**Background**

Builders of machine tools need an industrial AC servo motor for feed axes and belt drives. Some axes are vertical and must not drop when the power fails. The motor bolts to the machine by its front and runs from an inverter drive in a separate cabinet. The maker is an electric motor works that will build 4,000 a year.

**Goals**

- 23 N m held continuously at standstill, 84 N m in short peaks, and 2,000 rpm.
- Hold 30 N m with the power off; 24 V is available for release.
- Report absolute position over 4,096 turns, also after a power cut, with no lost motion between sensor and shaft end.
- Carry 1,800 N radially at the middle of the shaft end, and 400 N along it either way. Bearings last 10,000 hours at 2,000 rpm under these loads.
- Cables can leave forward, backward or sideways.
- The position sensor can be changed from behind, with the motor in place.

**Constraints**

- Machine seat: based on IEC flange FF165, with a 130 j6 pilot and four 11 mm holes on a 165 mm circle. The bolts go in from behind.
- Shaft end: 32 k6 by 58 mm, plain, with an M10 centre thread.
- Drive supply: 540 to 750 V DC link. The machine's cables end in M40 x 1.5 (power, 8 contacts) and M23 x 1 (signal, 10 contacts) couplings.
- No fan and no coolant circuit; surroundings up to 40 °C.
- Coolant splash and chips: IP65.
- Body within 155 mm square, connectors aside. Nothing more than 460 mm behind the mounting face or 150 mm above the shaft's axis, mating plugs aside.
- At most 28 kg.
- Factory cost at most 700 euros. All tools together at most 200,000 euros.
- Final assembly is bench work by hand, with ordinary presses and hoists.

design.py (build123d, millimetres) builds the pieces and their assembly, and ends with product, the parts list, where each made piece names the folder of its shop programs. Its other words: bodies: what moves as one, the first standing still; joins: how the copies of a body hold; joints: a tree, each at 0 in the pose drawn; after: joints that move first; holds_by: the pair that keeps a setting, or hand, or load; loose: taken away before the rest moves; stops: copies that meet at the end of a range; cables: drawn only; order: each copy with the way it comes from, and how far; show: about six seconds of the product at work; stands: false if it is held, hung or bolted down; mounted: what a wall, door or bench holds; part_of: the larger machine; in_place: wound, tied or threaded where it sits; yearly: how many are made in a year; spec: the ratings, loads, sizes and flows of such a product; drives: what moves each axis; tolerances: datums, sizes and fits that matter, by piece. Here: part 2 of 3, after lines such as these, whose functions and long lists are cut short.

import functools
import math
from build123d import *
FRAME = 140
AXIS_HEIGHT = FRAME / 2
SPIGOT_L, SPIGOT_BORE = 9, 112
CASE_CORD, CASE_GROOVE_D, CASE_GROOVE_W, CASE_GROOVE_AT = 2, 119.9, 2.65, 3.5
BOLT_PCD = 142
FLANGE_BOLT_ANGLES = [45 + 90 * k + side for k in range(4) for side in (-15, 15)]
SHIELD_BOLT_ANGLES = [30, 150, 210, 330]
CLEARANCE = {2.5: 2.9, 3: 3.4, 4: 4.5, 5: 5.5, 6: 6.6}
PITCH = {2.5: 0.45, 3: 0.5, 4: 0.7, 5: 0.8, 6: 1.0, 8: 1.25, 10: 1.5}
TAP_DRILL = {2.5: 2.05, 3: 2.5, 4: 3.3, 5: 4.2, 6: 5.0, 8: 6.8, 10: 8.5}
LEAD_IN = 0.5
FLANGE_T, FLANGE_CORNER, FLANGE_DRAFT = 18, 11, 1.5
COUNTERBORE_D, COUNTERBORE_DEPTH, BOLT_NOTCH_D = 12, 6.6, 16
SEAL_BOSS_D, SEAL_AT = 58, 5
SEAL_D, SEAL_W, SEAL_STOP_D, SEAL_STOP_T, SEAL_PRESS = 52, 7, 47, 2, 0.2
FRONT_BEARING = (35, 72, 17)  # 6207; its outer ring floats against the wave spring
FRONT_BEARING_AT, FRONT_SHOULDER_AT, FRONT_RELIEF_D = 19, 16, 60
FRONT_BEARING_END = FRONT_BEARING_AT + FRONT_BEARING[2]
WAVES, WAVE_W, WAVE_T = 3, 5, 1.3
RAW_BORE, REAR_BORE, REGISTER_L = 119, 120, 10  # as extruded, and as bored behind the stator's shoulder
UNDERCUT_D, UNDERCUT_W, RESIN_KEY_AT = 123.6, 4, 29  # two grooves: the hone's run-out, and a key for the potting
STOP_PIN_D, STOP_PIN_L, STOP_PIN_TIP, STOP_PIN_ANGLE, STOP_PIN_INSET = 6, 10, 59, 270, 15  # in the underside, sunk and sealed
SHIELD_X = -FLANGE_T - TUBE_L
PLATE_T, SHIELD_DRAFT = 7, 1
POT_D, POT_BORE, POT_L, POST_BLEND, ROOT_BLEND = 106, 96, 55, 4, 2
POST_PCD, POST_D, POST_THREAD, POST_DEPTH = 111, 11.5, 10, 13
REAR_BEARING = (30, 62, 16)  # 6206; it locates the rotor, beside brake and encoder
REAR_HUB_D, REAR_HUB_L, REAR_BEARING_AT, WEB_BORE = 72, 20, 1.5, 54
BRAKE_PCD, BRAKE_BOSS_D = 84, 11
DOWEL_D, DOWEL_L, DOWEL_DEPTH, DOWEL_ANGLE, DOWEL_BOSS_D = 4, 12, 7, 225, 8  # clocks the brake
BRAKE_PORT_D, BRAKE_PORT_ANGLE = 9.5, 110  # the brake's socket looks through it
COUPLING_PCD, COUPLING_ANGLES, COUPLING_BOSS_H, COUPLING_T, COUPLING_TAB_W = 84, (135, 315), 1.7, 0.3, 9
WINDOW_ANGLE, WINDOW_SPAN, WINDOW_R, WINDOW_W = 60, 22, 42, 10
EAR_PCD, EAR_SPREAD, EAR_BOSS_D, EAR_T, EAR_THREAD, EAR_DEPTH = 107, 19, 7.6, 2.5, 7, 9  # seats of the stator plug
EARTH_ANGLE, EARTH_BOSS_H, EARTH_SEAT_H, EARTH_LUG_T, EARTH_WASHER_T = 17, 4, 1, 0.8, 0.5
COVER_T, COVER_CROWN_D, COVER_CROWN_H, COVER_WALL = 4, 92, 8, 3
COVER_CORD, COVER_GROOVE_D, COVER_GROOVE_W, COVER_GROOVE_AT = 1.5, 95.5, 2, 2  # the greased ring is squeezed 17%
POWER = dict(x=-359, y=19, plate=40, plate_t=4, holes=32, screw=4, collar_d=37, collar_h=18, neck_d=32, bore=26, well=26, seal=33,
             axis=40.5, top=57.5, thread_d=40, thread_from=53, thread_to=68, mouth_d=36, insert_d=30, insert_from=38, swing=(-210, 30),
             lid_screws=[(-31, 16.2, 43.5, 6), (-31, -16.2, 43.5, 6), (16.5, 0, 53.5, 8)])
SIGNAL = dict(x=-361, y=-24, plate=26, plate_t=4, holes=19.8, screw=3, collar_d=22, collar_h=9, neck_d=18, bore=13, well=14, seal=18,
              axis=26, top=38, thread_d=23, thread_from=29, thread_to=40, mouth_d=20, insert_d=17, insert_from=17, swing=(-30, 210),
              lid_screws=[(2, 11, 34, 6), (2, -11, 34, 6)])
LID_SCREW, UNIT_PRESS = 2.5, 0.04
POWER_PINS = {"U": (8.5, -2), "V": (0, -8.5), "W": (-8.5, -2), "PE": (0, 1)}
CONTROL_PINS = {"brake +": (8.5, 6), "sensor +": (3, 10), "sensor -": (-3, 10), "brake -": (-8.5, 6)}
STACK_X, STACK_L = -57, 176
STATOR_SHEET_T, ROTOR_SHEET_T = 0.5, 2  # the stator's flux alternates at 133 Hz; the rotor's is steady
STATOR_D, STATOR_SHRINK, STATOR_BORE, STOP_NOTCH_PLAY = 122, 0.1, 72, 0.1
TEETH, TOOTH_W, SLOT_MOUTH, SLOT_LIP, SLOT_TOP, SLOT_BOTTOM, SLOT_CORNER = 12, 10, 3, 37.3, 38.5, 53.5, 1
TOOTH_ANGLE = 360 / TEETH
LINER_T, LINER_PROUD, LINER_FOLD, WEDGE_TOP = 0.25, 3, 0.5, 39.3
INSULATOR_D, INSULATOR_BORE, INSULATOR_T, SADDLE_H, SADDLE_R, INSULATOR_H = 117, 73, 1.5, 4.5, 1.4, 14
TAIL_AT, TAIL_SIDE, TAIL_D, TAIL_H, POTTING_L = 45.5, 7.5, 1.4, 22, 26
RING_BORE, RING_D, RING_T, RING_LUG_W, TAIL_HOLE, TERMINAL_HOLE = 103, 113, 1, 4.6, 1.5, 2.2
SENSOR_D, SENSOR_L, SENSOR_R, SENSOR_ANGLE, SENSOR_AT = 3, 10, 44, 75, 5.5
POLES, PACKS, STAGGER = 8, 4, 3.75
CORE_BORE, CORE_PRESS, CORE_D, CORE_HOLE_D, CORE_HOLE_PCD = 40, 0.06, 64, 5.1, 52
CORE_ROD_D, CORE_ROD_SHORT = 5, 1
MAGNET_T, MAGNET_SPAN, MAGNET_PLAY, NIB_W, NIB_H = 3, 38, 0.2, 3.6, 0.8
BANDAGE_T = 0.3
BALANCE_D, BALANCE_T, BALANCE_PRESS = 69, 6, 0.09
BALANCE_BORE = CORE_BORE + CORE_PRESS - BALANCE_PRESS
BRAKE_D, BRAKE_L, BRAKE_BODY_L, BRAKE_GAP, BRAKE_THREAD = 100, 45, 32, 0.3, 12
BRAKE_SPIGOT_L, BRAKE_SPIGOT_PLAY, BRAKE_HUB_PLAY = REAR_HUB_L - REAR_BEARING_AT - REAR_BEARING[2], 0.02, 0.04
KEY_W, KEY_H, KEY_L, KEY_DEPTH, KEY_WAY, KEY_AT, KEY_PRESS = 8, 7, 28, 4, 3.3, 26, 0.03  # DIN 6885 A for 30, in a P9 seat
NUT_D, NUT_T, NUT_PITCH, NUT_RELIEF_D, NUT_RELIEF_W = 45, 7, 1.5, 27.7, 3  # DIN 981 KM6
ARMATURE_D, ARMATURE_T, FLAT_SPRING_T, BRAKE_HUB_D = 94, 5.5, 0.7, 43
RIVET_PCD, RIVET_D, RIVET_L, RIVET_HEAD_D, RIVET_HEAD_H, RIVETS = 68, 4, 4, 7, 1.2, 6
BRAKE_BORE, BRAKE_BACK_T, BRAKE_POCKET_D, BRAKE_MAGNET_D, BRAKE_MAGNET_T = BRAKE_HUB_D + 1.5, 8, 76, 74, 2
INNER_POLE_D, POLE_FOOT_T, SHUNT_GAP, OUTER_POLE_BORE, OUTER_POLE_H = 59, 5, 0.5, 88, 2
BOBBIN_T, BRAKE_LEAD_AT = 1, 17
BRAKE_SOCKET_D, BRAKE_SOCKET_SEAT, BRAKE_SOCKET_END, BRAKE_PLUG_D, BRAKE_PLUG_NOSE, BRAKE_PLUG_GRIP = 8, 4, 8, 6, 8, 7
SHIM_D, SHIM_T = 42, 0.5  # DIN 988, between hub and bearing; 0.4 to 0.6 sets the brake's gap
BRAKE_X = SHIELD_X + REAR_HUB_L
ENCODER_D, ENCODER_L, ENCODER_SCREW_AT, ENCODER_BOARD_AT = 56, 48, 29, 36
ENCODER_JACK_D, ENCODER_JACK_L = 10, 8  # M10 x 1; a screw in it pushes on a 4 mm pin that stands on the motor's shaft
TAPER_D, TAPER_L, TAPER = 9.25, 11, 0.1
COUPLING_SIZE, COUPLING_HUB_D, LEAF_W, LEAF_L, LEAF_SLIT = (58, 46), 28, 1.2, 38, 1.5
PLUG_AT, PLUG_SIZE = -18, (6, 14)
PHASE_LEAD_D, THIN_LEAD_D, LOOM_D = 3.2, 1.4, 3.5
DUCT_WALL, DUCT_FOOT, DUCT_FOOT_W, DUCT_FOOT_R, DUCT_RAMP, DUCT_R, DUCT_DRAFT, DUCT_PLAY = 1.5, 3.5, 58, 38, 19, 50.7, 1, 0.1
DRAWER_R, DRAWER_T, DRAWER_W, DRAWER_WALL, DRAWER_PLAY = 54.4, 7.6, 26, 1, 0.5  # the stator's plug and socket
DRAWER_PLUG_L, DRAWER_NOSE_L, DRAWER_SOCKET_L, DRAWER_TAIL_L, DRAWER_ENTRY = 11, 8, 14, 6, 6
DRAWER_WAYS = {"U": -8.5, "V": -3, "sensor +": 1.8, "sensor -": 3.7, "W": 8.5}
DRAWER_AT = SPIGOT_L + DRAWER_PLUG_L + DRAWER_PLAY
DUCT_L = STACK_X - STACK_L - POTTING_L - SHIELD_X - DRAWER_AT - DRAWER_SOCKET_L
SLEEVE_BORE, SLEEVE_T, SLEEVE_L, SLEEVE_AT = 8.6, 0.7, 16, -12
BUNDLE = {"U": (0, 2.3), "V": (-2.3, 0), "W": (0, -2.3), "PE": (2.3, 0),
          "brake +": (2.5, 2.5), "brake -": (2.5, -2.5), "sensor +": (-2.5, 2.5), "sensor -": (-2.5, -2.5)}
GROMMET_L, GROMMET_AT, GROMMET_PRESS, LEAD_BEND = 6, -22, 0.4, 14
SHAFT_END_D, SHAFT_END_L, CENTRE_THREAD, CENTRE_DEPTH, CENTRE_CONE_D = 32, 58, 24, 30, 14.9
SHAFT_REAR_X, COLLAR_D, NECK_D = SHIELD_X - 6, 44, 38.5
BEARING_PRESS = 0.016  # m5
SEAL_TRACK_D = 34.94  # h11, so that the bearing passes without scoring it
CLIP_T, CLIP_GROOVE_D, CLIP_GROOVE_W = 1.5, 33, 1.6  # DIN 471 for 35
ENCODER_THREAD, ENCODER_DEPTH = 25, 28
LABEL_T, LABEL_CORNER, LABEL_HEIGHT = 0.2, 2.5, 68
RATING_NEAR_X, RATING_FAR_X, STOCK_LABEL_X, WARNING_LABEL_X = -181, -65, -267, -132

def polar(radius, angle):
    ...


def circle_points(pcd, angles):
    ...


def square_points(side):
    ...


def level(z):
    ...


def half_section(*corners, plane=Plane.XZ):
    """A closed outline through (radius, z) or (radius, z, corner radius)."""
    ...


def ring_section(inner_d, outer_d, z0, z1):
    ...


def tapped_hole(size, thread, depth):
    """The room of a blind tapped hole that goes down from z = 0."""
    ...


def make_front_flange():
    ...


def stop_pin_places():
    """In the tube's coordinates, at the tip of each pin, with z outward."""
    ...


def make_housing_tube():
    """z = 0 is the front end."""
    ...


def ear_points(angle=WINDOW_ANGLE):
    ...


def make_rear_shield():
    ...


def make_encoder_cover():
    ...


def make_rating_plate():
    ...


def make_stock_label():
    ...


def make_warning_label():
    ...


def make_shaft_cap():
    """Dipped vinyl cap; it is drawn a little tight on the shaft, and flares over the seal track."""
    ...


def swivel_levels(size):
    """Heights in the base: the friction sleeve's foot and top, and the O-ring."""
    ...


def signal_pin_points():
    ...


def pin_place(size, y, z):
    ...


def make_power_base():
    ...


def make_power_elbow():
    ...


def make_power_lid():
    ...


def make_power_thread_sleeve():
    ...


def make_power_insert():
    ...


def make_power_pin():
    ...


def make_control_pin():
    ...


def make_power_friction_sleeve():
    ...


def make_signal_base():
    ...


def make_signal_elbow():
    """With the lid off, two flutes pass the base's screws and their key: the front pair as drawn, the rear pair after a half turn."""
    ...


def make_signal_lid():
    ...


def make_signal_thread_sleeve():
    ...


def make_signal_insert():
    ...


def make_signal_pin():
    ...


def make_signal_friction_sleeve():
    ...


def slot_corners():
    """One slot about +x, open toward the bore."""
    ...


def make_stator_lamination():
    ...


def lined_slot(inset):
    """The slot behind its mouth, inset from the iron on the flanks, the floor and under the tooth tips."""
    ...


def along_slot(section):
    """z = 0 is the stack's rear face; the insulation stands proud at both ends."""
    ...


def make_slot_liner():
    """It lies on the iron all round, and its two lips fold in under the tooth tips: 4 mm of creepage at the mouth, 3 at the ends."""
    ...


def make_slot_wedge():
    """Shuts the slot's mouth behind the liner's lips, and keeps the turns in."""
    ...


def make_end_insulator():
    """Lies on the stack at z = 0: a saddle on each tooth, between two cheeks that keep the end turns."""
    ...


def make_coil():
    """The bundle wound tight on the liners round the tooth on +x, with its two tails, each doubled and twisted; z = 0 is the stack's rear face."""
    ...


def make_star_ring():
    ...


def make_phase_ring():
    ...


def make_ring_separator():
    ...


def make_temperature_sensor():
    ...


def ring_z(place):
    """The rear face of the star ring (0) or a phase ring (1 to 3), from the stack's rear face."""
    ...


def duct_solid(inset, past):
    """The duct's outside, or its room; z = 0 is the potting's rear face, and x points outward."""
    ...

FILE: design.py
@functools.cache
def make_lead_duct():
    """A tray that stands in the potting and is bonded to the tube: it takes the stator's leads past the brake's armature to their socket."""
    with BuildPart() as duct:
        add(duct_solid(0, 0))
        add(duct_solid(DUCT_WALL, 1), mode=Mode.SUBTRACT)
    return duct.part


def drawer_outline(inset):
    """Across the stator's plug and socket, about +x; inside the socket's wall, one cut corner keys them."""
    with BuildSketch() as outline:
        with Locations((DRAWER_R, 0)):
            Rectangle(DRAWER_T - 2 * inset, DRAWER_W - 2 * inset)
        if inset:
            chamfer(outline.vertices().group_by(Axis.X)[-1].sort_by(Axis.Y)[0], 1.5)
    return outline.sketch


def make_stator_socket():
    """z = 0 is its mouth; its tail is bonded into the duct."""
    with BuildPart() as socket:
        extrude(level(DRAWER_SOCKET_L) * drawer_outline(0), amount=DRAWER_TAIL_L)
        with Locations((0, 0, DRAWER_SOCKET_L + DUCT_L)):
            add(duct_solid(DUCT_WALL, 1), mode=Mode.INTERSECT)
        extrude(drawer_outline(0), amount=DRAWER_SOCKET_L)
        extrude(drawer_outline(DRAWER_WALL), amount=DRAWER_NOSE_L, mode=Mode.SUBTRACT)
    return socket.part


def make_stator_plug():
    """z = 0 lies on the shield's bosses; the leads enter from the side that faces the axis, and the nose finds the socket as the shield closes."""
    with BuildPart() as plug:
        extrude(drawer_outline(0), amount=DRAWER_PLUG_L)
        extrude(level(DRAWER_PLUG_L) * drawer_outline(DRAWER_WALL + 0.05), amount=DRAWER_NOSE_L)
        chamfer(plug.faces().sort_by(Axis.Z)[-1].edges(), 1)
        with BuildSketch():
            for x, y in ear_points(0):
                SlotCenterPoint(((x + DRAWER_R) / 2, (y + math.copysign(DRAWER_W / 2 - 3, y)) / 2), (x, y), EAR_BOSS_D - 0.6)
            with Locations(ear_points(0)):
                Circle(CLEARANCE[3] / 2, mode=Mode.SUBTRACT)
        extrude(amount=EAR_T)
    return plug.part


def ring_resin():
    """What covers the copper rings and their joints, behind the insulator; the phase leads come out of it."""
    star_ring, phase_ring, separator, duct = make_star_ring(), make_phase_ring(), make_ring_separator(), make_lead_duct()
    down = (Align.CENTER, Align.CENTER, Align.MAX)
    with BuildPart() as resin:
        revolve(ring_section(INSULATOR_BORE, REAR_BORE, -POTTING_L, -INSULATOR_H), Axis.Z)
        with Locations(Pos(0, 0, -POTTING_L) * Rot(0, 0, WINDOW_ANGLE)):
            add(duct, mode=Mode.SUBTRACT)
        with Locations((0, 0, ring_z(0))):
            add(star_ring, mode=Mode.SUBTRACT)
        with Locations([(0, 0, ring_z(k) + RING_T) for k in (1, 2, 3)]):
            add(separator, mode=Mode.SUBTRACT)
        with Locations([Pos(0, 0, ring_z(k)) * Rot(0, 0, k * TOOTH_ANGLE) for k in (1, 2, 3)]):
            add(phase_ring, mode=Mode.SUBTRACT)
        with Locations([(*polar(TAIL_AT, k * TOOTH_ANGLE), ring_z(k) + RING_T) for k in (1, 2, 3)]):
            Cylinder(PHASE_LEAD_D / 2 + 0.1, POTTING_L, align=down, mode=Mode.SUBTRACT)
        with PolarLocations(0, TEETH):
            with Locations((TAIL_AT, TAIL_SIDE, 0), (TAIL_AT, -TAIL_SIDE, 0)):
                Cylinder(TAIL_HOLE / 2 + 0.1, TAIL_H, align=down, mode=Mode.SUBTRACT)
    return resin.part


def make_potting():
    """Epoxy, poured under vacuum: round the end turns and the copper rings, and in all the room that the slots leave; z = 0 is the stack's rear face."""
    insulator, coil, over_rings = make_end_insulator(), make_coil(), ring_resin()
    with BuildSketch() as behind_wedge:
        add(lined_slot(LINER_T))
        Rectangle(2 * WEDGE_TOP, FRAME, mode=Mode.SUBTRACT)
    lining, filling = along_slot(half_section(*slot_corners(), plane=Plane.XY)), along_slot(behind_wedge.sketch)
    key = -FLANGE_T - RESIN_KEY_AT - STACK_X + STACK_L
    with BuildPart() as potting:
        revolve(ring_section(INSULATOR_BORE, REAR_BORE, -INSULATOR_H, -INSULATOR_T), Axis.Z)
        revolve(ring_section(INSULATOR_BORE, STATOR_D, STACK_L + INSULATOR_T, STACK_L + INSULATOR_H), Axis.Z)
        # Keyed into the tube's groove, it stops the stack toward the front
        revolve(ring_section(RAW_BORE, UNDERCUT_D, key - UNDERCUT_W, key), Axis.Z)
        with PolarLocations(0, TEETH, TOOTH_ANGLE / 2):
            add(lining, mode=Mode.SUBTRACT)
            add(filling)
        with Locations(Rot(180, 0, 0), Pos(0, 0, STACK_L)):
            add(insulator, mode=Mode.SUBTRACT)
        with PolarLocations(0, TEETH):
            add(coil, mode=Mode.SUBTRACT)
        add(over_rings)
        with Locations((*polar(SENSOR_R, SENSOR_ANGLE), -SENSOR_AT)):  # the sensor and its leads
            Cylinder(SENSOR_D / 2, POTTING_L, align=(Align.CENTER, Align.CENTER, Align.MAX), mode=Mode.SUBTRACT)
    return potting.part


# ---------------------------------------------------------------- rotor

def shaft_steps():
    """Each diameter with the place where it begins and ends, from the shaft end back."""
    core_from, core_to = STACK_X + BALANCE_T, STACK_X - STACK_L - BALANCE_T - 1
    brake, thread = BRAKE_X + BRAKE_L, SHIELD_X + REAR_BEARING_AT
    return [(SHAFT_END_D + 0.01, SHAFT_END_L, 0), (FRONT_BEARING[0] + BEARING_PRESS, 0, -FRONT_BEARING_END), (COLLAR_D, -FRONT_BEARING_END, core_from),
            (CORE_BORE + CORE_PRESS, core_from, core_to), (NECK_D, core_to, brake), (REAR_BEARING[0] + BEARING_PRESS, brake, thread),
            (REAR_BEARING[0], thread, SHAFT_REAR_X)]


def shaft_outline():
    """The steps as (radius, z), with a chamfer on each edge that a piece is pushed over."""
    outline = []
    for d, front, back in shaft_steps():
        r, edge = d / 2, 1 if front > 0 else 0.4
        outline += [(r - edge, front), (r, front - edge)] if d <= COLLAR_D and back > STACK_X else [(r, front)]
        outline += [(r, back + 0.4), (r - 0.4, back)] if back < STACK_X and back != SHIELD_X + REAR_BEARING_AT else [(r, back)]
    return outline


def make_shaft():
    """z = 0 is the shoulder of the shaft end, level with the mounting face."""
    keyseat = parallel_key(KEY_W - KEY_PRESS)
    with BuildPart() as shaft:
        revolve(half_section((0, SHAFT_END_L), *shaft_outline(), (0, SHAFT_REAR_X)), Axis.Z)
        revolve(ring_section(SEAL_TRACK_D, COLLAR_D, -FRONT_BEARING_AT, 0), Axis.Z, mode=Mode.SUBTRACT)
        revolve(ring_section(CLIP_GROOVE_D, COLLAR_D, -FRONT_BEARING_AT, CLIP_GROOVE_W - FRONT_BEARING_AT), Axis.Z, mode=Mode.SUBTRACT)
        # Relief of the lock nut's M30 x 1.5, and the brake's keyseat
        thread = SHIELD_X + REAR_BEARING_AT
        revolve(ring_section(NUT_RELIEF_D, COLLAR_D, thread - NUT_RELIEF_W / 2, thread + NUT_RELIEF_W / 2), Axis.Z, mode=Mode.SUBTRACT)
        with Locations((0, 0, BRAKE_X)):
            add(keyseat, mode=Mode.SUBTRACT)
        with Locations((0, 0, SHAFT_END_L)):
            add(tapped_hole(10, CENTRE_THREAD, CENTRE_DEPTH), mode=Mode.SUBTRACT)
            CounterSinkHole(TAP_DRILL[10] / 2, CENTRE_CONE_D / 2, 8, counter_sink_angle=60)
        # 1:10 taper socket and draw thread for the encoder
        small = (TAPER_D - TAPER * (TAPER_L + 1)) / 2
        revolve(half_section((0, SHAFT_REAR_X), (TAPER_D / 2 + LEAD_IN, SHAFT_REAR_X), (TAPER_D / 2 - TAPER / 2, SHAFT_REAR_X + 1), (small, SHAFT_REAR_X + TAPER_L + 1),
                             (0, SHAFT_REAR_X + TAPER_L + 1)), Axis.Z, mode=Mode.SUBTRACT)
        with Locations(Location((0, 0, SHAFT_REAR_X), (180, 0, 0))):
            add(tapped_hole(5, ENCODER_THREAD, ENCODER_DEPTH), mode=Mode.SUBTRACT)
    return shaft.part


def pack_turn(pack):
    return (pack - (PACKS - 1) / 2) * STAGGER


def sheet_turn(pack):
    """Each pack goes over the two rods by another pair of its holes, and that staggers it."""
    return pack_turn(pack) - pack * 360 / POLES


def rotor_blank(stock):
    """The nibs place the magnets; there is one pair of holes for each pack."""
    with BuildPart() as sheet:
        with BuildSketch():
            Circle(CORE_D / 2)
            with PolarLocations(CORE_D / 2, POLES, 180 / POLES):
                RectangleRounded(2 * NIB_H, NIB_W, 0.3)
            Circle(CORE_BORE / 2 - stock, mode=Mode.SUBTRACT)
            with Locations(circle_points(CORE_HOLE_PCD, [side - sheet_turn(pack) for pack in range(PACKS) for side in (0, 180)])):
                Circle(CORE_HOLE_D / 2, mode=Mode.SUBTRACT)
        extrude(amount=ROTOR_SHEET_T)
    return sheet.part


def make_rotor_lamination():
    return rotor_blank(0)


def pin(d, length):
    with BuildPart() as part:
        edge = 0.1 * d
        revolve(half_section((0, 0), (d / 2 - edge / 2, 0), (d / 2, edge), (d / 2, length - edge), (d / 2 - edge / 2, length), (0, length)), Axis.Z)
    return part.part


def make_core_rod():
    return pin(CORE_ROD_D, STACK_L - CORE_ROD_SHORT)


def make_stop_pin():
    return pin(STOP_PIN_D, STOP_PIN_L)


def make_brake_dowel():
    return pin(DOWEL_D, DOWEL_L)


def make_magnet():
    with BuildPart() as magnet:
        face = ring_section(CORE_D, CORE_D + 2 * MAGNET_T, MAGNET_PLAY / 2, STACK_L / PACKS - MAGNET_PLAY / 2)
        revolve(face.rotate(Axis.Z, -MAGNET_SPAN / 2), Axis.Z, MAGNET_SPAN)
    return magnet.part


def make_bandage():
    over = CORE_D + 2 * MAGNET_T
    with BuildPart() as bandage:
        revolve(ring_section(over, over + 2 * BANDAGE_T, 0, STACK_L), Axis.Z)
    return bandage.part


def chamfered_ring(bore, outer_d, width, edge):
    a, b = bore / 2, outer_d / 2
    return half_section((a + edge, 0), (b - edge, 0), (b, edge), (b, width - edge), (b - edge, width), (a + edge, width), (a, width - edge), (a, edge))


def make_balancing_ring():
    with BuildPart() as ring:
        revolve(chamfered_ring(BALANCE_BORE, BALANCE_D, BALANCE_T, LEAD_IN), Axis.Z)
    return ring.part


# ---------------------------------------------------------------- bearings and seals

def bearing_ring(bearing, outer):
    bore, outer_d, width = bearing
    pitch, ball = (bore + outer_d) / 4, 0.15 * (outer_d - bore)
    inner_land, outer_land = 2 * pitch - 1.2 * ball, 2 * pitch + 1.2 * ball
    with BuildPart() as ring:
        revolve(chamfered_ring(outer_land, outer_d, width, 0.7) if outer else chamfered_ring(bore, inner_land, width, 0.7), Axis.Z)
        with Locations((0, 0, width / 2)):  # the row of balls, and its track in the inner ring
            Torus(pitch, ball if outer else ball + 0.05, mode=Mode.ADD if outer else Mode.SUBTRACT)
        if outer:  # its two seals
            for z in (0.9, width - 1.9):
                revolve(ring_section(inner_land + 0.2, outer_land + 1, z, z + 1), Axis.Z)
    return ring.part


def make_front_bearing_inner():
    return bearing_ring(FRONT_BEARING, outer=False)


def make_front_bearing_outer():
    return bearing_ring(FRONT_BEARING, outer=True)


def make_rear_bearing_inner():
    return bearing_ring(REAR_BEARING, outer=False)


def make_rear_bearing_outer():
    return bearing_ring(REAR_BEARING, outer=True)


def make_lock_nut():
    """z = 0 bears on the rear bearing's inner ring; through it, the nut clamps shim and brake hub to the shaft's shoulder."""
    bore, rim = REAR_BEARING[0] / 2, NUT_D / 2
    with BuildPart() as nut:
        revolve(half_section((bore, 0), (rim - 3.5, 0), (rim, 2), (rim, NUT_T), (bore, NUT_T)), Axis.Z)
        with PolarLocations(rim, 4):
            Box(4, 5, 2 * NUT_T, mode=Mode.SUBTRACT)
    return nut.part


def make_retaining_ring():
    with BuildPart() as ring:
        with BuildSketch():
            with Locations((0, -0.8)):
                Circle(CLIP_GROOVE_D / 2 + 3.1)
            with Locations((3.6, CLIP_GROOVE_D / 2 + 2.2), (-3.6, CLIP_GROOVE_D / 2 + 2.2)):
                Circle(2.8)
                Circle(1.25, mode=Mode.SUBTRACT)
            Circle(CLIP_GROOVE_D / 2, mode=Mode.SUBTRACT)
            Rectangle(2.4, COLLAR_D, align=(Align.CENTER, Align.MIN), mode=Mode.SUBTRACT)
        extrude(amount=CLIP_T)
    return ring.part


def make_wave_spring():
    """Drawn at its fitted height; free, it is 5.2 high, so that it presses with 530 N, and 455 N when hot: more than the rated thrust."""
    outer_d, stations, half_wave = FRONT_BEARING[1] - 1, 6, 180 / WAVES
    rise = FRONT_BEARING_AT - FRONT_SHOULDER_AT - WAVE_T
    with BuildPart() as spring:
        for half in range(2 * WAVES):
            sections = []
            for k in range(stations + 1):
                angle = half_wave * (half + k / stations)
                z = rise * (1 - math.cos(math.radians(WAVES * angle))) / 2
                sections.append(ring_section(outer_d - 2 * WAVE_W, outer_d, z, z + WAVE_T).rotate(Axis.Z, angle))
            loft(sections)
    return spring.part


def make_shaft_seal():
    """DIN 3760, open side out; the lip is drawn a little into the shaft."""
    shaft, outer = SEAL_TRACK_D / 2, (SEAL_D + SEAL_PRESS) / 2
    with BuildPart() as seal:
        revolve(half_section((shaft + 1, 0), (outer - 0.6, 0), (outer, 0.8), (outer, SEAL_W), (outer - 2, SEAL_W), (outer - 2, 1.8, 0.8), (shaft + 2.4, 1.8, 0.8),
                             (shaft + 2.4, SEAL_W - 0.8), (shaft + 0.9, SEAL_W - 0.8), (shaft - 0.15, SEAL_W - 2.2), (shaft + 1, 2)), Axis.Z)
    return seal.part


def o_ring(bore, cord):
    with BuildPart() as ring:
        Torus((bore + cord) / 2, cord / 2)
    return ring.part


def make_case_o_ring():
    return o_ring(120, CASE_CORD)


def make_cover_o_ring():
    return o_ring(95.5, COVER_CORD)


def make_power_base_o_ring():
    return o_ring(POWER["seal"], 1.5)


def make_signal_base_o_ring():
    return o_ring(SIGNAL["seal"], 1.5)


def make_power_swivel_o_ring():
    return o_ring(POWER["neck_d"] - 2, 1.2)


def make_signal_swivel_o_ring():
    return o_ring(SIGNAL["neck_d"] - 2, 1.2)


# ---------------------------------------------------------------- brake and encoder

POLE_FOOT_AT = BRAKE_BACK_T + BRAKE_MAGNET_T
BRAKE_MAGNET = (BRAKE_BORE, BRAKE_MAGNET_D, BRAKE_BACK_T, POLE_FOOT_AT)  # magnetised along the axis
BRAKE_COIL = (INNER_POLE_D + 2 * BOBBIN_T, BRAKE_POCKET_D - 2 * BOBBIN_T, POLE_FOOT_AT + POLE_FOOT_T + BOBBIN_T, BRAKE_BODY_L - OUTER_POLE_H - BOBBIN_T)  # 600 turns of 0.33
FLAT_SPRING_AT = BRAKE_BODY_L + BRAKE_GAP + ARMATURE_T


def bobbin_section():
    inner_d, outer_d, back, front = BRAKE_COIL
    return inner_d - 2 * BOBBIN_T, outer_d + 2 * BOBBIN_T, back - BOBBIN_T, front + BOBBIN_T


def rivet_places(first):
    """Every other rivet holds the flat spring to the armature (0), the rest to the hub (1); z points to the head."""
    return [Pos(x, y, FLAT_SPRING_AT + (1 - first) * FLAT_SPRING_T) * Rot(180 * first, 0, 0)
            for x, y in circle_points(RIVET_PCD, [360 / RIVETS * k for k in range(first, RIVETS, 2)])]

def rivet_holes(own):
    """Holes for a piece's own rivets, and pockets for the heads of the others."""
    with BuildPart() as holes:
        with Locations(rivet_places(own)):
            Cylinder(RIVET_D / 2, 2 * RIVET_L, align=(Align.CENTER, Align.CENTER, Align.MAX))
        with Locations(rivet_places(1 - own)):
            Cylinder(RIVET_HEAD_D / 2 + 0.5, RIVET_HEAD_H + 0.5, align=(Align.CENTER, Align.CENTER, Align.MIN))
    return holes.part


def make_brake_body():
    """z = 0 is the face that lies on the shield; the spigot centres it in the bearing's seat, and keeps the outer ring. Its rim is the outer pole."""
    spigot = (REAR_BEARING[1] - BRAKE_SPIGOT_PLAY) / 2
    with BuildPart() as body:
        revolve(chamfered_ring(BRAKE_BORE, BRAKE_D, BRAKE_BODY_L, LEAD_IN), Axis.Z)
        revolve(half_section((WEB_BORE / 2, 0), (spigot, 0), (spigot, 0.3 - BRAKE_SPIGOT_L), (spigot - 0.3, -BRAKE_SPIGOT_L), (WEB_BORE / 2, -BRAKE_SPIGOT_L)), Axis.Z)
        with Locations((0, 0, BRAKE_BODY_L)):
            CounterBoreHole(BRAKE_POCKET_D / 2, OUTER_POLE_BORE / 2, OUTER_POLE_H, BRAKE_BODY_L - BRAKE_BACK_T)
        with BuildSketch(level(BRAKE_SOCKET_SEAT)):  # way of the coil's two leads, and the seat of their socket
            with PolarLocations(BRAKE_PCD / 2 - 1, 1, BRAKE_PORT_ANGLE):
                SlotOverall(BRAKE_SOCKET_D + 4, BRAKE_SOCKET_D + 2)
        extrude(amount=BRAKE_LEAD_AT, mode=Mode.SUBTRACT)
        with Locations(polar(BRAKE_PCD / 2, BRAKE_PORT_ANGLE)):
            Hole((BRAKE_SOCKET_D - UNIT_PRESS) / 2, BRAKE_SOCKET_SEAT)
        with Locations(polar(BRAKE_PCD / 2, DOWEL_ANGLE)):
            Hole(DOWEL_D / 2 + 0.05, DOWEL_L - DOWEL_DEPTH + 1)
        with Locations([Location((x, y, 0), (180, 0, 0)) for x, y in circle_points(BRAKE_PCD, range(0, 360, 90))]):
            add(tapped_hole(5, BRAKE_THREAD, BRAKE_THREAD + 3), mode=Mode.SUBTRACT)
    return body.part


def make_brake_inner_pole():
    """Bonded on the magnet and centred by the bobbin; with the coil on, the magnet's flux leaves the armature for the gap round the foot."""
    with BuildPart() as pole:
        revolve(ring_section(BRAKE_BORE, BRAKE_POCKET_D - 2 * SHUNT_GAP, POLE_FOOT_AT, POLE_FOOT_AT + POLE_FOOT_T), Axis.Z)
        revolve(ring_section(BRAKE_BORE, INNER_POLE_D, POLE_FOOT_AT, BRAKE_BODY_L), Axis.Z)
    return pole.part


def brake_plug_outline(d):
    """Round, with a flat that keys it."""
    with BuildSketch() as outline:
        Circle(d / 2)
        with Locations((d / 2, 0)):
            Rectangle(2, d, mode=Mode.SUBTRACT)
    return outline.sketch


def make_brake_socket():
    """z = 0 is its mouth, level with the floor of the shield's pot."""
    with BuildPart() as socket:
        Cylinder(BRAKE_SOCKET_D / 2, PLATE_T + REAR_HUB_L + BRAKE_SOCKET_END, align=(Align.CENTER, Align.CENTER, Align.MIN))
        extrude(brake_plug_outline(BRAKE_PLUG_D), amount=BRAKE_PLUG_NOSE, mode=Mode.SUBTRACT)
    return socket.part


def make_brake_plug():
    with BuildPart() as plug:
        extrude(brake_plug_outline(BRAKE_PLUG_D + UNIT_PRESS), amount=BRAKE_PLUG_NOSE)
        Cylinder(BRAKE_SOCKET_D / 2, BRAKE_PLUG_GRIP, align=(Align.CENTER, Align.CENTER, Align.MAX))
    return plug.part


def parallel_key(width):
    with BuildPart() as key:
        with BuildSketch(Plane.YZ.offset(REAR_BEARING[0] / 2 - KEY_DEPTH)):
            with Locations((0, KEY_AT)):
                SlotCenterToCenter(KEY_L - KEY_W, width, rotation=90)
        extrude(amount=KEY_H)
    return key.part


def make_brake_key():
    return parallel_key(KEY_W)


def make_brake_coil():
    with BuildPart() as coil:
        revolve(ring_section(*BRAKE_COIL), Axis.Z)
    return coil.part


def make_brake_bobbin():
    with BuildPart() as bobbin:
        revolve(ring_section(*bobbin_section()), Axis.Z)
        revolve(ring_section(BRAKE_COIL[0], BRAKE_D, *BRAKE_COIL[2:]), Axis.Z, mode=Mode.SUBTRACT)
    return bobbin.part


def make_brake_rivet():
    with BuildPart() as rivet:
        shank, head = (RIVET_D + UNIT_PRESS) / 2, RIVET_HEAD_D / 2
        revolve(half_section((0, -RIVET_L), (shank, -RIVET_L), (shank, 0), (head, 0), (head, RIVET_HEAD_H, 0.6), (0, RIVET_HEAD_H)), Axis.Z)
    return rivet.part


def make_brake_magnet():
    with BuildPart() as magnet:
        revolve(ring_section(*BRAKE_MAGNET), Axis.Z)
    return magnet.part


def make_brake_armature():
    """Drawn released, with its air gap."""
    with BuildPart() as armature:
        revolve(ring_section(BRAKE_HUB_D + 3, ARMATURE_D, BRAKE_BODY_L + BRAKE_GAP, FLAT_SPRING_AT), Axis.Z)
        add(rivet_holes(0), mode=Mode.SUBTRACT)
    return armature.part


def make_brake_flat_spring():
    """It is preset, and holds the released armature back with 70 N."""
    with BuildPart() as spring:
        revolve(ring_section(RIVET_PCD - 10, RIVET_PCD + 10, FLAT_SPRING_AT, FLAT_SPRING_AT + FLAT_SPRING_T), Axis.Z)
        with PolarLocations(RIVET_PCD / 2, RIVETS):
            Hole((RIVET_D + UNIT_PRESS) / 2)
    return spring.part


def make_brake_hub():
    """A sliding fit on its key. Its sleeve reaches back to the bearing, so that the gap hangs on the brake's own steel and the shim alone."""
    at, bore, sleeve, rim = FLAT_SPRING_AT + FLAT_SPRING_T, (REAR_BEARING[0] + BRAKE_HUB_PLAY) / 2, BRAKE_HUB_D / 2, ARMATURE_D / 2 - 7
    end = SHIM_T - BRAKE_SPIGOT_L
    with BuildPart() as hub:
        revolve(half_section((bore, end), (sleeve - LEAD_IN, end), (sleeve, end + LEAD_IN), (sleeve, at), (rim, at), (rim, BRAKE_L - 2), (sleeve + 4, BRAKE_L),
                             (bore + LEAD_IN, BRAKE_L), (bore, BRAKE_L - LEAD_IN)), Axis.Z)
        Box(REAR_BEARING[0] / 2 + KEY_WAY, KEY_W + BRAKE_HUB_PLAY, 3 * BRAKE_L, align=(Align.MIN, Align.CENTER, Align.CENTER), mode=Mode.SUBTRACT)
        add(rivet_holes(1), mode=Mode.SUBTRACT)
    return hub.part


def make_brake_shim():
    with BuildPart() as shim:
        revolve(ring_section(REAR_BEARING[0] + 0.2, SHIM_D, 0, SHIM_T), Axis.Z)
    return shim.part


def make_encoder_body():
    """z = 0 is the end of the motor's shaft."""
    r, board = ENCODER_D / 2, -ENCODER_BOARD_AT
    with BuildPart() as body:
        revolve(half_section((7.05, -3), (COUPLING_HUB_D / 2, -3), (COUPLING_HUB_D / 2, -4), (r - LEAD_IN, -4), (r, -4 - LEAD_IN), (r, board - 3), (r - 1.5, board - 3),
                             (r - 1.5, board), (r - 3, board), (r - 3, -24), (7.05, -24)), Axis.Z)
    return body.part


def make_encoder_coupling():
    """Spring plate: two leaves carry a frame from the tabs, and two more, square to them, carry the hub.

    It is stiff only against turning, and gives about 130 N/mm across the axis, so that 0.05 of run-out is 7 N."""
    (length, width), hub = COUPLING_SIZE, COUPLING_HUB_D / 2
    with BuildSketch() as plate:
        RectangleRounded(length, width, 2)
        SlotCenterToCenter(COUPLING_PCD, COUPLING_TAB_W)
        with GridLocations(length - 2 * LEAF_W - LEAF_SLIT, 0, 2, 1):
            SlotOverall(LEAF_L, LEAF_SLIT, rotation=90, mode=Mode.SUBTRACT)
        with GridLocations(0, 2 * (hub + LEAF_W) + 3 * LEAF_SLIT, 1, 2):
            SlotOverall(LEAF_L, LEAF_SLIT, mode=Mode.SUBTRACT)
        RectangleRounded(LEAF_L, 2 * (hub + LEAF_SLIT), 1, mode=Mode.SUBTRACT)
        Circle(hub)
        Rectangle(COUPLING_TAB_W, 2 * (hub + LEAF_SLIT + LEAF_W))
        Circle(hub - 4, mode=Mode.SUBTRACT)
        with GridLocations(COUPLING_PCD, 0, 2, 1):
            Circle(CLEARANCE[3] / 2, mode=Mode.SUBTRACT)
    with BuildPart() as coupling:
        with BuildSketch(level(-3)):
            add(plate.sketch, rotation=COUPLING_ANGLES[0])
        extrude(amount=COUPLING_T)
    return coupling.part


def make_encoder_shaft():
    """Taper, hollow for the central screw, the code disc, and the thread that jacks the taper out."""
    big, small, disc = TAPER_D / 2, (TAPER_D - TAPER * TAPER_L) / 2, 3 - ENCODER_BOARD_AT
    jack, end = ENCODER_JACK_D / 2, -ENCODER_BOARD_AT - 3
    with BuildPart() as shaft:
        revolve(half_section((2.75, TAPER_L), (small, TAPER_L), (big, 0), (big, -1.5), (9, -1.5), (9, -2.95), (7, -2.95), (7, -24.05), (9, -24.05), (9, disc + 1), (22, disc + 1),
                             (22, disc), (7, disc), (7, end), (jack, end), (jack, end + ENCODER_JACK_L),
                             (jack - 0.5, end + ENCODER_JACK_L), (jack - 0.5, -ENCODER_SCREW_AT), (2.75, -ENCODER_SCREW_AT)), Axis.Z)
    return shaft.part


def make_encoder_board():
    """Its scanning chip, processor and memory, and the keyed socket."""
    back = -ENCODER_BOARD_AT - 1.6
    with BuildPart() as board:
        revolve(ring_section(16, ENCODER_D - 3, back, -ENCODER_BOARD_AT), Axis.Z)
        with Locations((0, 17, -ENCODER_BOARD_AT)):
            Box(10, 7, 1.8, align=(Align.CENTER, Align.CENTER, Align.MIN))
        with BuildSketch(level(back)):
            with Locations((16, 0)):
                Rectangle(10, 10)
            with Locations((3, 17), (3, -17)):
                Rectangle(8, 5)
        extrude(amount=-1.5)
        with BuildSketch(level(back)):
            with Locations((PLUG_AT, 0)):
                Rectangle(PLUG_SIZE[0] + 2, PLUG_SIZE[1] + 2)
            add(plug_outline(), mode=Mode.SUBTRACT)
        extrude(amount=-6)
    return board.part


def plug_outline(tight=0.0):
    with BuildSketch() as outline:
        with Locations((PLUG_AT, 0)):
            Rectangle(PLUG_SIZE[0] + tight, PLUG_SIZE[1] + tight)
        chamfer(outline.vertices().group_by(Axis.X)[-1], 1.5)
    return outline.sketch


def make_encoder_cap():
    with BuildPart() as cap:
        r, rim, hole = ENCODER_D / 2, -ENCODER_BOARD_AT - 3, (ENCODER_JACK_D + 1) / 2  # the jacking screw passes
        revolve(half_section((hole, -ENCODER_L), (r, -ENCODER_L, 1.5), (r, rim), (r - 1.2, rim), (r - 1.2, 1.2 - ENCODER_L), (hole, 1.2 - ENCODER_L)), Axis.Z)
        with Locations((PLUG_AT, 0, -ENCODER_L)):
            Box(PLUG_SIZE[0] + 2, PLUG_SIZE[1] + 2, 4, mode=Mode.SUBTRACT)
    return cap.part


def make_encoder_plug():
    with BuildPart() as plug:
        extrude(level(-ENCODER_BOARD_AT - 1.6) * plug_outline(tight=UNIT_PRESS), amount=ENCODER_BOARD_AT + 1.6 - ENCODER_L - 6)
    return plug.part


def make_earth_lug():
    """Flag terminal; its barrel stands beside the screw."""
    with BuildPart() as lug:
        with BuildSketch():
            with Locations((3.5, 0)):
                SlotCenterToCenter(7, 8)
            Circle(4.3 / 2, mode=Mode.SUBTRACT)
        extrude(amount=EARTH_LUG_T)
        with Locations((7.5, 0, 0)):
            Cylinder(2.3, 7, align=(Align.CENTER, Align.CENTER, Align.MIN))
    return lug.part


def make_earth_washer():
    with BuildPart() as washer:
        revolve(ring_section(4.3, 8, 0, EARTH_WASHER_T), Axis.Z)
        with PolarLocations(4, 11):  # slits between its teeth
            Box(2.2, 0.3, 2, mode=Mode.SUBTRACT)
    return washer.part


def make_lead_sleeve():
    """Shrunk on the eight leads: it keeps them on the swivel's axis, where they twist without pulling."""
    with BuildPart() as sleeve:
        revolve(ring_section(SLEEVE_BORE, SLEEVE_BORE + 2 * SLEEVE_T, 0, SLEEVE_L), Axis.Z)
    return sleeve.part


def make_loom_grommet():
    """Grips the encoder's loom in its well, so that the swivel doesn't pull at the plug."""
    with BuildPart() as grommet:
        revolve(chamfered_ring(LOOM_D, SIGNAL["well"] + GROMMET_PRESS, GROMMET_L, LEAD_IN), Axis.Z)
    return grommet.part


# ---------------------------------------------------------------- screws

def cap_screw(size, length):
    """ISO 4762; the head bears at z = 0."""
    head, key = {2.5: (4.5, 2), 3: (5.5, 2.5), 4: (7, 3), 5: (8.5, 4), 6: (10, 5)}[size]
    r, tip = size / 2, 0.1 * size
    with BuildPart() as screw:
        revolve(half_section((0, -length), (r - tip, -length), (r, tip - length), (r, 0), (head / 2, 0), (head / 2, size - tip), (head / 2 - tip, size), (0, size)), Axis.Z)
        with BuildSketch(level(size)):
            RegularPolygon(key / 2, 6, major_radius=False)
        extrude(amount=-0.55 * size, mode=Mode.SUBTRACT)
    return screw.part


SCREWS = {"Flange screw": (6, 25), "Shield screw": (6, 20), "Plug screw": (3, 8), "Brake screw": (5, 35), "Encoder screw": (5, 50),
          "Coupling screw": (3, 8), "Earth screw": (4, 12), "Cover screw": (4, 12), "Power base screw": (4, 10), "Signal base screw": (3, 10),
          "Lid screw": (LID_SCREW, 6), "Long lid screw": (LID_SCREW, 8)}


def make_screw(name):
    return cap_screw(*SCREWS[name])


# ---------------------------------------------------------------- places

def on_axis(x, turn=0):
    """On the shaft's axis at x, turned about it; the piece's z points to the shaft end."""
    return Location(Plane(origin=(x, 0, AXIS_HEIGHT), x_dir=(0, 1, 0), z_dir=(1, 0, 0))) * Rot(0, 0, turn)


def from_behind(x, radius=0, angle=0):
    """Beside the axis, with the piece's z to the rear."""
    return on_axis(x, angle) * Pos(radius, 0, 0) * Rot(180, 0, 0)


def on_pad(size, z=0):
    return Pos(size["x"], size["y"], FRAME + z)


def on_side(x, side):
    return Pos(x, side * FRAME / 2, LABEL_HEIGHT) * Rot(-side * 90, 0, 0)


def ring_x(place):
    return STACK_REAR_X + ring_z(place)


STACK_REAR_X = STACK_X - STACK_L
COVER_X = SHIELD_X - POT_L
STATOR_COUNT, ROTOR_COUNT = round(STACK_L / STATOR_SHEET_T), round(STACK_L / ROTOR_SHEET_T)
PACK_SHEETS = ROTOR_COUNT // PACKS
CASE_RING_AT = CASE_GROOVE_AT + CASE_GROOVE_W / 2
FRONT_BEARING_X, REAR_BEARING_X = -FRONT_BEARING_END, SHIELD_X + REAR_BEARING_AT
WEB_X = SHIELD_X - PLATE_T
EARTH_X = WEB_X - EARTH_SEAT_H - EARTH_WASHER_T
DUCT_X = STACK_REAR_X - POTTING_L

if __name__ == "__main__":
    stator_sheet, rotor_sheet, liner, magnet = make_stator_lamination(), make_rotor_lamination(), make_slot_liner(), make_magnet()
    phase_ring, separator, balancing_ring, case_ring = make_phase_ring(), make_ring_separator(), make_balancing_ring(), make_case_o_ring()
    power_pin, control_pin, signal_pin, rating_plate = make_power_pin(), make_control_pin(), make_signal_pin(), make_rating_plate()
    wedge, stop_pin, core_rod, earth_washer = make_slot_wedge(), make_stop_pin(), make_core_rod(), make_earth_washer()
    brake_rivet, screw = make_brake_rivet(), {name: make_screw(name) for name in SCREWS}
    assembly = Compound(children=[
        on_axis(-FLANGE_T) * make_housing_tube(),  # Housing tube-1
        on_axis(0) * make_front_flange(),  # Front flange-1
        on_axis(SHIELD_X) * make_rear_shield(),  # Rear shield-1
        on_axis(COVER_X) * make_encoder_cover(),  # Encoder cover-1
        *[on_axis(STACK_REAR_X + k * STATOR_SHEET_T) * stator_sheet for k in range(STATOR_COUNT)],  # Stator lamination
        *[on_axis(-FLANGE_T) * place * stop_pin for place in stop_pin_places()],  # Stop pin
        *[on_axis(STACK_REAR_X, (k + 0.5) * TOOTH_ANGLE) * liner for k in range(TEETH)],  # Slot liner
        *[on_axis(STACK_REAR_X, (k + 0.5) * TOOTH_ANGLE) * wedge for k in range(TEETH)],  # Slot wedge
        on_axis(STACK_X) * make_end_insulator(),  # End insulator-1
        from_behind(STACK_REAR_X) * make_end_insulator(),  # End insulator-2
        *[on_axis(STACK_REAR_X, k * TOOTH_ANGLE) * make_coil() for k in range(TEETH)],  # Coil
        on_axis(ring_x(0)) * make_star_ring(),  # Star ring-1
        *[on_axis(ring_x(k) + RING_T) * separator for k in (1, 2, 3)],  # Ring separator
        *[on_axis(ring_x(k), k * TOOTH_ANGLE) * phase_ring for k in (1, 2, 3)],  # Phase ring
        on_axis(STACK_REAR_X - SENSOR_AT, SENSOR_ANGLE) * Pos(SENSOR_R, 0, 0) * make_temperature_sensor(),  # Temperature sensor-1
        on_axis(STACK_REAR_X) * make_potting(),  # Potting-1
        on_axis(DUCT_X, WINDOW_ANGLE) * make_lead_duct(),  # Lead duct-1
        on_axis(SHIELD_X + DRAWER_AT, WINDOW_ANGLE) * make_stator_socket(),  # Stator socket-1
        on_axis(SHIELD_X + SPIGOT_L, WINDOW_ANGLE) * make_stator_plug(),  # Stator plug-1
        on_axis(0) * make_shaft(),  # Shaft-1
        *[on_axis(STACK_X - (k + 1) * ROTOR_SHEET_T, sheet_turn(k // PACK_SHEETS)) * rotor_sheet for k in range(ROTOR_COUNT)],  # Rotor lamination
        *[on_axis(STACK_REAR_X + CORE_ROD_SHORT / 2, side) * Pos(CORE_HOLE_PCD / 2, 0, 0) * core_rod for side in (0, 180)],  # Core rod
        *[on_axis(STACK_X - (p + 1) * STACK_L / PACKS, pack_turn(p) + k * 360 / POLES) * magnet for p in range(PACKS) for k in range(POLES)],  # Magnet
        on_axis(STACK_REAR_X) * make_bandage(),  # Bandage-1
        *[on_axis(x) * balancing_ring for x in (STACK_X, STACK_REAR_X - BALANCE_T)],  # Balancing ring
        on_axis(FRONT_BEARING_X) * make_front_bearing_inner(),  # Front bearing inner-1
        on_axis(FRONT_BEARING_X) * make_front_bearing_outer(),  # Front bearing outer-1
        on_axis(-FRONT_BEARING_AT) * make_retaining_ring(),  # Retaining ring-1
        on_axis(-SEAL_AT - SEAL_W) * make_shaft_seal(),  # Shaft seal-1
        on_axis(REAR_BEARING_X) * make_rear_bearing_inner(),  # Rear bearing inner-1
        on_axis(REAR_BEARING_X) * make_rear_bearing_outer(),  # Rear bearing outer-1
        from_behind(REAR_BEARING_X) * make_lock_nut(),  # Lock nut-1
        on_axis(-FRONT_BEARING_AT) * make_wave_spring(),  # Wave spring-1
        *[on_axis(x) * case_ring for x in (-FLANGE_T - CASE_RING_AT, SHIELD_X + CASE_RING_AT)],  # Case O-ring
        on_axis(COVER_X + COVER_GROOVE_AT + COVER_GROOVE_W / 2) * make_cover_o_ring(),  # Cover O-ring-1
        on_axis(BRAKE_X) * make_brake_body(),  # Brake body-1
        on_axis(BRAKE_X) * make_brake_inner_pole(),  # Brake inner pole-1
        on_axis(BRAKE_X) * make_brake_coil(),  # Brake coil-1
        on_axis(BRAKE_X) * make_brake_bobbin(),  # Brake bobbin-1
        *[on_axis(BRAKE_X) * place * brake_rivet for first in (0, 1) for place in rivet_places(first)],  # Brake rivet
        on_axis(BRAKE_X) * make_brake_magnet(),  # Brake magnet-1
        on_axis(BRAKE_X) * make_brake_armature(),  # Brake armature-1
        on_axis(BRAKE_X) * make_brake_flat_spring(),  # Brake flat spring-1
        on_axis(BRAKE_X) * make_brake_hub(),  # Brake hub-1
        on_axis(BRAKE_X) * make_brake_key(),  # Brake key-1
        on_axis(BRAKE_X - BRAKE_SPIGOT_L) * make_brake_shim(),  # Brake shim-1
        on_axis(BRAKE_X - DOWEL_DEPTH, DOWEL_ANGLE) * Pos(BRAKE_PCD / 2, 0, 0) * make_brake_dowel(),  # Brake dowel-1
        on_axis(WEB_X, BRAKE_PORT_ANGLE) * Pos(BRAKE_PCD / 2, 0, 0) * make_brake_socket(),  # Brake socket-1
        on_axis(WEB_X, BRAKE_PORT_ANGLE) * Pos(BRAKE_PCD / 2, 0, 0) * make_brake_plug(),  # Brake plug-1
        on_axis(SHAFT_REAR_X) * make_encoder_body(),  # Encoder body-1
        on_axis(SHAFT_REAR_X) * make_encoder_coupling(),  # Encoder coupling-1
        on_axis(SHAFT_REAR_X) * make_encoder_shaft(),  # Encoder shaft-1
        on_axis(SHAFT_REAR_X) * make_encoder_board(),  # Encoder board-1
        on_axis(SHAFT_REAR_X) * make_encoder_cap(),  # Encoder cap-1
        on_axis(SHAFT_REAR_X) * make_encoder_plug(),  # Encoder plug-1
        from_behind(EARTH_X, BRAKE_PCD / 2, EARTH_ANGLE) * Rot(0, 0, -100) * make_earth_lug(),  # Earth lug-1
        *[from_behind(x, BRAKE_PCD / 2, EARTH_ANGLE) * earth_washer for x in (EARTH_X + EARTH_WASHER_T, EARTH_X - EARTH_LUG_T)],  # Earth washer
        on_pad(POWER, SLEEVE_AT) * make_lead_sleeve(),  # Lead sleeve-1
        on_pad(SIGNAL, GROMMET_AT) * make_loom_grommet(),  # Loom grommet-1
        on_pad(POWER) * make_power_base(),  # Power base-1
        on_pad(POWER) * make_power_elbow(),  # Power elbow-1
        on_pad(POWER) * make_power_lid(),  # Power lid-1
        on_pad(POWER) * make_power_thread_sleeve(),  # Power thread sleeve-1
        on_pad(POWER) * make_power_insert(),  # Power insert-1
        on_pad(POWER) * make_power_friction_sleeve(),  # Power friction sleeve-1
        on_pad(POWER, swivel_levels(POWER)[2]) * make_power_swivel_o_ring(),  # Power swivel O-ring-1
        on_pad(POWER, 0.575) * make_power_base_o_ring(),  # Power base O-ring-1
        *[on_pad(POWER) * pin_place(POWER, *point) * power_pin for point in POWER_PINS.values()],  # Power pin
        *[on_pad(POWER) * pin_place(POWER, *point) * control_pin for point in CONTROL_PINS.values()],  # Control pin
        on_pad(SIGNAL) * make_signal_base(),  # Signal base-1
        on_pad(SIGNAL) * make_signal_elbow(),  # Signal elbow-1
        on_pad(SIGNAL) * make_signal_lid(),  # Signal lid-1
        on_pad(SIGNAL) * make_signal_thread_sleeve(),  # Signal thread sleeve-1
        on_pad(SIGNAL) * make_signal_insert(),  # Signal insert-1
        on_pad(SIGNAL) * make_signal_friction_sleeve(),  # Signal friction sleeve-1
        on_pad(SIGNAL, swivel_levels(SIGNAL)[2]) * make_signal_swivel_o_ring(),  # Signal swivel O-ring-1
        on_pad(SIGNAL, 0.575) * make_signal_base_o_ring(),  # Signal base O-ring-1
        *[on_pad(SIGNAL) * pin_place(SIGNAL, *point) * signal_pin for point in signal_pin_points()],  # Signal pin
        *[on_axis(-COUNTERBORE_DEPTH, a) * Pos(BOLT_PCD / 2, 0, 0) * screw["Flange screw"] for a in FLANGE_BOLT_ANGLES],  # Flange screw
        *[from_behind(WEB_X, BOLT_PCD / 2, a) * screw["Shield screw"] for a in SHIELD_BOLT_ANGLES],  # Shield screw
        *[on_axis(SHIELD_X + SPIGOT_L + EAR_T) * Pos(x, y) * screw["Plug screw"] for x, y in ear_points()],  # Plug screw
        *[from_behind(WEB_X, BRAKE_PCD / 2, a) * screw["Brake screw"] for a in range(0, 360, 90)],  # Brake screw
        from_behind(SHAFT_REAR_X - ENCODER_SCREW_AT) * screw["Encoder screw"],  # Encoder screw-1
        *[from_behind(WEB_X - COUPLING_BOSS_H - COUPLING_T, COUPLING_PCD / 2, a) * screw["Coupling screw"] for a in COUPLING_ANGLES],  # Coupling screw
        from_behind(EARTH_X - EARTH_LUG_T - EARTH_WASHER_T, BRAKE_PCD / 2, EARTH_ANGLE) * screw["Earth screw"],  # Earth screw-1
        *[from_behind(COVER_X - COVER_T, POST_PCD / 2, a) * screw["Cover screw"] for a in range(45, 360, 90)],  # Cover screw
        *[on_pad(POWER, POWER["plate_t"]) * Pos(x, y) * screw["Power base screw"] for x, y in square_points(POWER["holes"])],  # Power base screw
        *[on_pad(SIGNAL, SIGNAL["plate_t"]) * Pos(x, y) * screw["Signal base screw"] for x, y in square_points(SIGNAL["holes"])],  # Signal base screw
        *[on_pad(size) * Pos(*place[:3]) * screw["Lid screw"] for size in (POWER, SIGNAL) for place in size["lid_screws"][:2]],  # Lid screw
        on_pad(POWER) * Pos(*POWER["lid_screws"][2][:3]) * screw["Long lid screw"],  # Long lid screw-1
        *[on_side(x, side) * rating_plate for x, side in ((RATING_NEAR_X, -1), (RATING_FAR_X, 1))],  # Rating plate
        on_side(STOCK_LABEL_X, -1) * make_stock_label(),  # Stock label-1
        on_side(WARNING_LABEL_X, 1) * make_warning_label(),  # Warning label-1
        on_axis(0) * make_shaft_cap(),  # Shaft cap-1
    ])


# ---------------------------------------------------------------- leads

def copies(name, count):
    return [f"{name}-{k + 1}" for k in range(count)]


def at(x, radius, angle):
    y, z = polar(radius, angle)
    return [x, y, AXIS_HEIGHT + z]


def over_pad(size, dx, dy, z):
    return [size["x"] + dx, size["y"] + dy, FRAME + z]


BACK, FRONT, UP, DOWN = [-1, 0, 0], [1, 0, 0], [0, 0, 1], [0, 0, -1]
LEADS = {**{phase: {"d": PHASE_LEAD_D, "finish": "black rubber"} for phase in "UVW"},
         **{name: {"d": THIN_LEAD_D, "finish": f"{colour} plastic"} for name, colour in zip(CONTROL_PINS, ("red", "white", "brown", "blue"))}}


def up_to_pin(name):
    """Through the sleeve, up the neck and round the elbow to a pin of the power insert."""
    (dx, dy), (y, z) = BUNDLE[name], {**POWER_PINS, **CONTROL_PINS}[name]
    height = POWER["axis"] + z
    return [*[["frame", over_pad(POWER, dx, dy, up), UP] for up in (SLEEVE_AT, SLEEVE_AT + SLEEVE_L)],
            ["power elbow", over_pad(POWER, dx, (dy + 2 * y) / 3, height - LEAD_BEND), UP],
            *[["power elbow", over_pad(POWER, x, y, height), BACK] for x in (dx - LEAD_BEND, -POWER["insert_from"])]]


def in_duct(x, out, side):
    """A point so far out from the axis along the duct's middle, and so far beside it."""
    return at(x, math.hypot(out, side), WINDOW_ANGLE + math.degrees(math.atan2(side, out)))

def stator_lead(name, first, radius, angle):
    """From its joint in the potting, up the duct's ramp to its contact in the stator socket."""
    lane, start, end, run = DRAWER_R + 0.5, polar(radius, angle - WINDOW_ANGLE)[1], DRAWER_WAYS[name], DUCT_L - DRAWER_TAIL_L
    side, slant = (start + end) / 2, 1.5 * (end - start) / run
    crest = ["frame", in_duct(DUCT_X - DUCT_RAMP - 2, math.sqrt(lane ** 2 - side ** 2), side), [-1, *polar(slant, WINDOW_ANGLE + 90)]]
    potted = [["frame", at(x, radius, angle), BACK] for x in (first, DUCT_X + 2)]
    return {**LEADS[name], "through": [*potted, crest, ["frame", in_duct(DUCT_X - run, lane, end), BACK]]}


def plug_lead(name):
    """From the stator plug through the shield's window, and on to its pin."""
    side = DRAWER_WAYS[name]
    start = ["frame", in_duct(SHIELD_X + SPIGOT_L + DRAWER_ENTRY, DRAWER_R - DRAWER_T / 2, side), [0, *polar(-1, WINDOW_ANGLE)]]
    through = [["frame", in_duct(x, WINDOW_R - 2, side), BACK] for x in (SHIELD_X + 3, WEB_X + 2)]
    return {**LEADS[name], "through": [start, *through, *up_to_pin(name)]}


def brake_leads(name, side):
    """From the coil to the brake's socket, and from its plug to a pin."""
    angle, radius = BRAKE_PORT_ANGLE + 1.5 * side, BRAKE_PCD / 2
    inside = [["frame", at(BRAKE_X + BRAKE_LEAD_AT, BRAKE_COIL[1] / 2, angle), [0, *polar(1, angle)]], ["frame", at(BRAKE_X + BRAKE_SOCKET_END, radius + THIN_LEAD_D, angle), BACK]]
    across = ["frame", [POWER["x"] + 1.5 * side, 0, AXIS_HEIGHT + radius - 2], [0, 1, 0]]
    outside = [["frame", at(WEB_X - BRAKE_PLUG_GRIP, radius, angle), BACK], across, *up_to_pin(name)]
    return [{**LEADS[name], "through": way} for way in (inside, outside)]


def earth_lead():
    barrel = (from_behind(EARTH_X, BRAKE_PCD / 2, EARTH_ANGLE) * Rot(0, 0, -100) * Pos(7.5, 0, 7)).position
    way = [["frame", list(barrel), BACK], ["frame", at(POWER["x"] - 5, WINDOW_R + 0.5, EARTH_ANGLE + 28), [0, -0.55, 0.83]], *up_to_pin("PE")]
    return {"d": PHASE_LEAD_D, "finish": "#7fae2a plastic", "through": way}


def encoder_loom():
    plug_x, height = SHAFT_REAR_X - ENCODER_L - 3.5, SIGNAL["axis"]
    way = [["frame", [plug_x, PLUG_AT, AXIS_HEIGHT + PLUG_SIZE[1] / 2], UP], ["frame", [plug_x + 16, SIGNAL["y"], AXIS_HEIGHT + 27], FRONT],
           *[["frame", over_pad(SIGNAL, 0, 0, up), UP] for up in (GROMMET_AT - 5, GROMMET_AT + GROMMET_L)], ["signal elbow", over_pad(SIGNAL, 2, 0, height - 13), UP],
           ["signal elbow", over_pad(SIGNAL, -11, 0, height), BACK], ["signal elbow", over_pad(SIGNAL, -SIGNAL["insert_from"], 0, height), BACK]]
    return {"d": LOOM_D, "finish": "grey plastic", "through": way}


# ---------------------------------------------------------------- product

def made(folder, material, finish):
    return {"folder": folder, "material": material, "finish": finish}


def bought(name, material, finish, grams=None, **more):
    return {"bought": name, "material": material, "finish": finish, **({"grams": grams} if grams else {}), **more}


def thread(size, z0, z1, x, y):
    return {"male": False, "d": size, "pitch": PITCH[size], "from": [x, y, z0], "to": [x, y, z1]}


def mouth_thread(size, pitch):
    """It takes the coupling nut of the machine's own cable."""
    out, end = ([-size[place], 0, size["axis"]] for place in ("thread_from", "thread_to"))
    return {"threads": [{"male": True, "d": size["thread_d"], "pitch": pitch, "from": out, "to": end}], "hosted": True}


def lid_threads(size, lid_thicknesses):
    return [thread(LID_SCREW, z - under, z - length - 0.7, x, y) for (x, y, z, length), under in zip(size["lid_screws"], lid_thicknesses)]


def step(names, way, travel):
    return {"put": [names] if isinstance(names, str) else names, "from": way, "travel": travel}


PAINT = "#1c1d1b paint"  # the motor is sprayed whole, not piece by piece
# The brake is sold in two halves; it closes across 0.5 when hot, and its gap stays between 0.27 and 0.35
BRAKE = "permanent magnet holding brake 30 N m, 24 V 0.94 A, 100 x 45: magnet body, spigot 62"
ARMATURE = "armature and keyed hub of the holding brake, bore 30"
DRAWER = "keyed blind-mate connector, 3 power contacts 630 V 30 A and 2 signal contacts"
ENCODER = "optical multiturn absolute encoder, 128 periods, 4096 turns, 7 to 12 V 60 mA, taper 9.25, jacking thread M10 x 1"
FRONT_UNIT, REAR_UNIT = "deep groove ball bearing 6207-2RS C3, 35 x 72 x 17", "deep groove ball bearing 6206-2RS C3, 30 x 62 x 16"
POWER_UNIT = "rotatable angled power connector M40, 8 pins, 630 V 57 A, IP67"
SIGNAL_UNIT = "rotatable angled signal connector M23, 10 pins, 50 V 1 A, IP67"

STATOR_SHEETS, ROTOR_SHEETS, MAGNETS = copies("Stator lamination", STATOR_COUNT), copies("Rotor lamination", ROTOR_COUNT), copies("Magnet", PACKS * POLES)
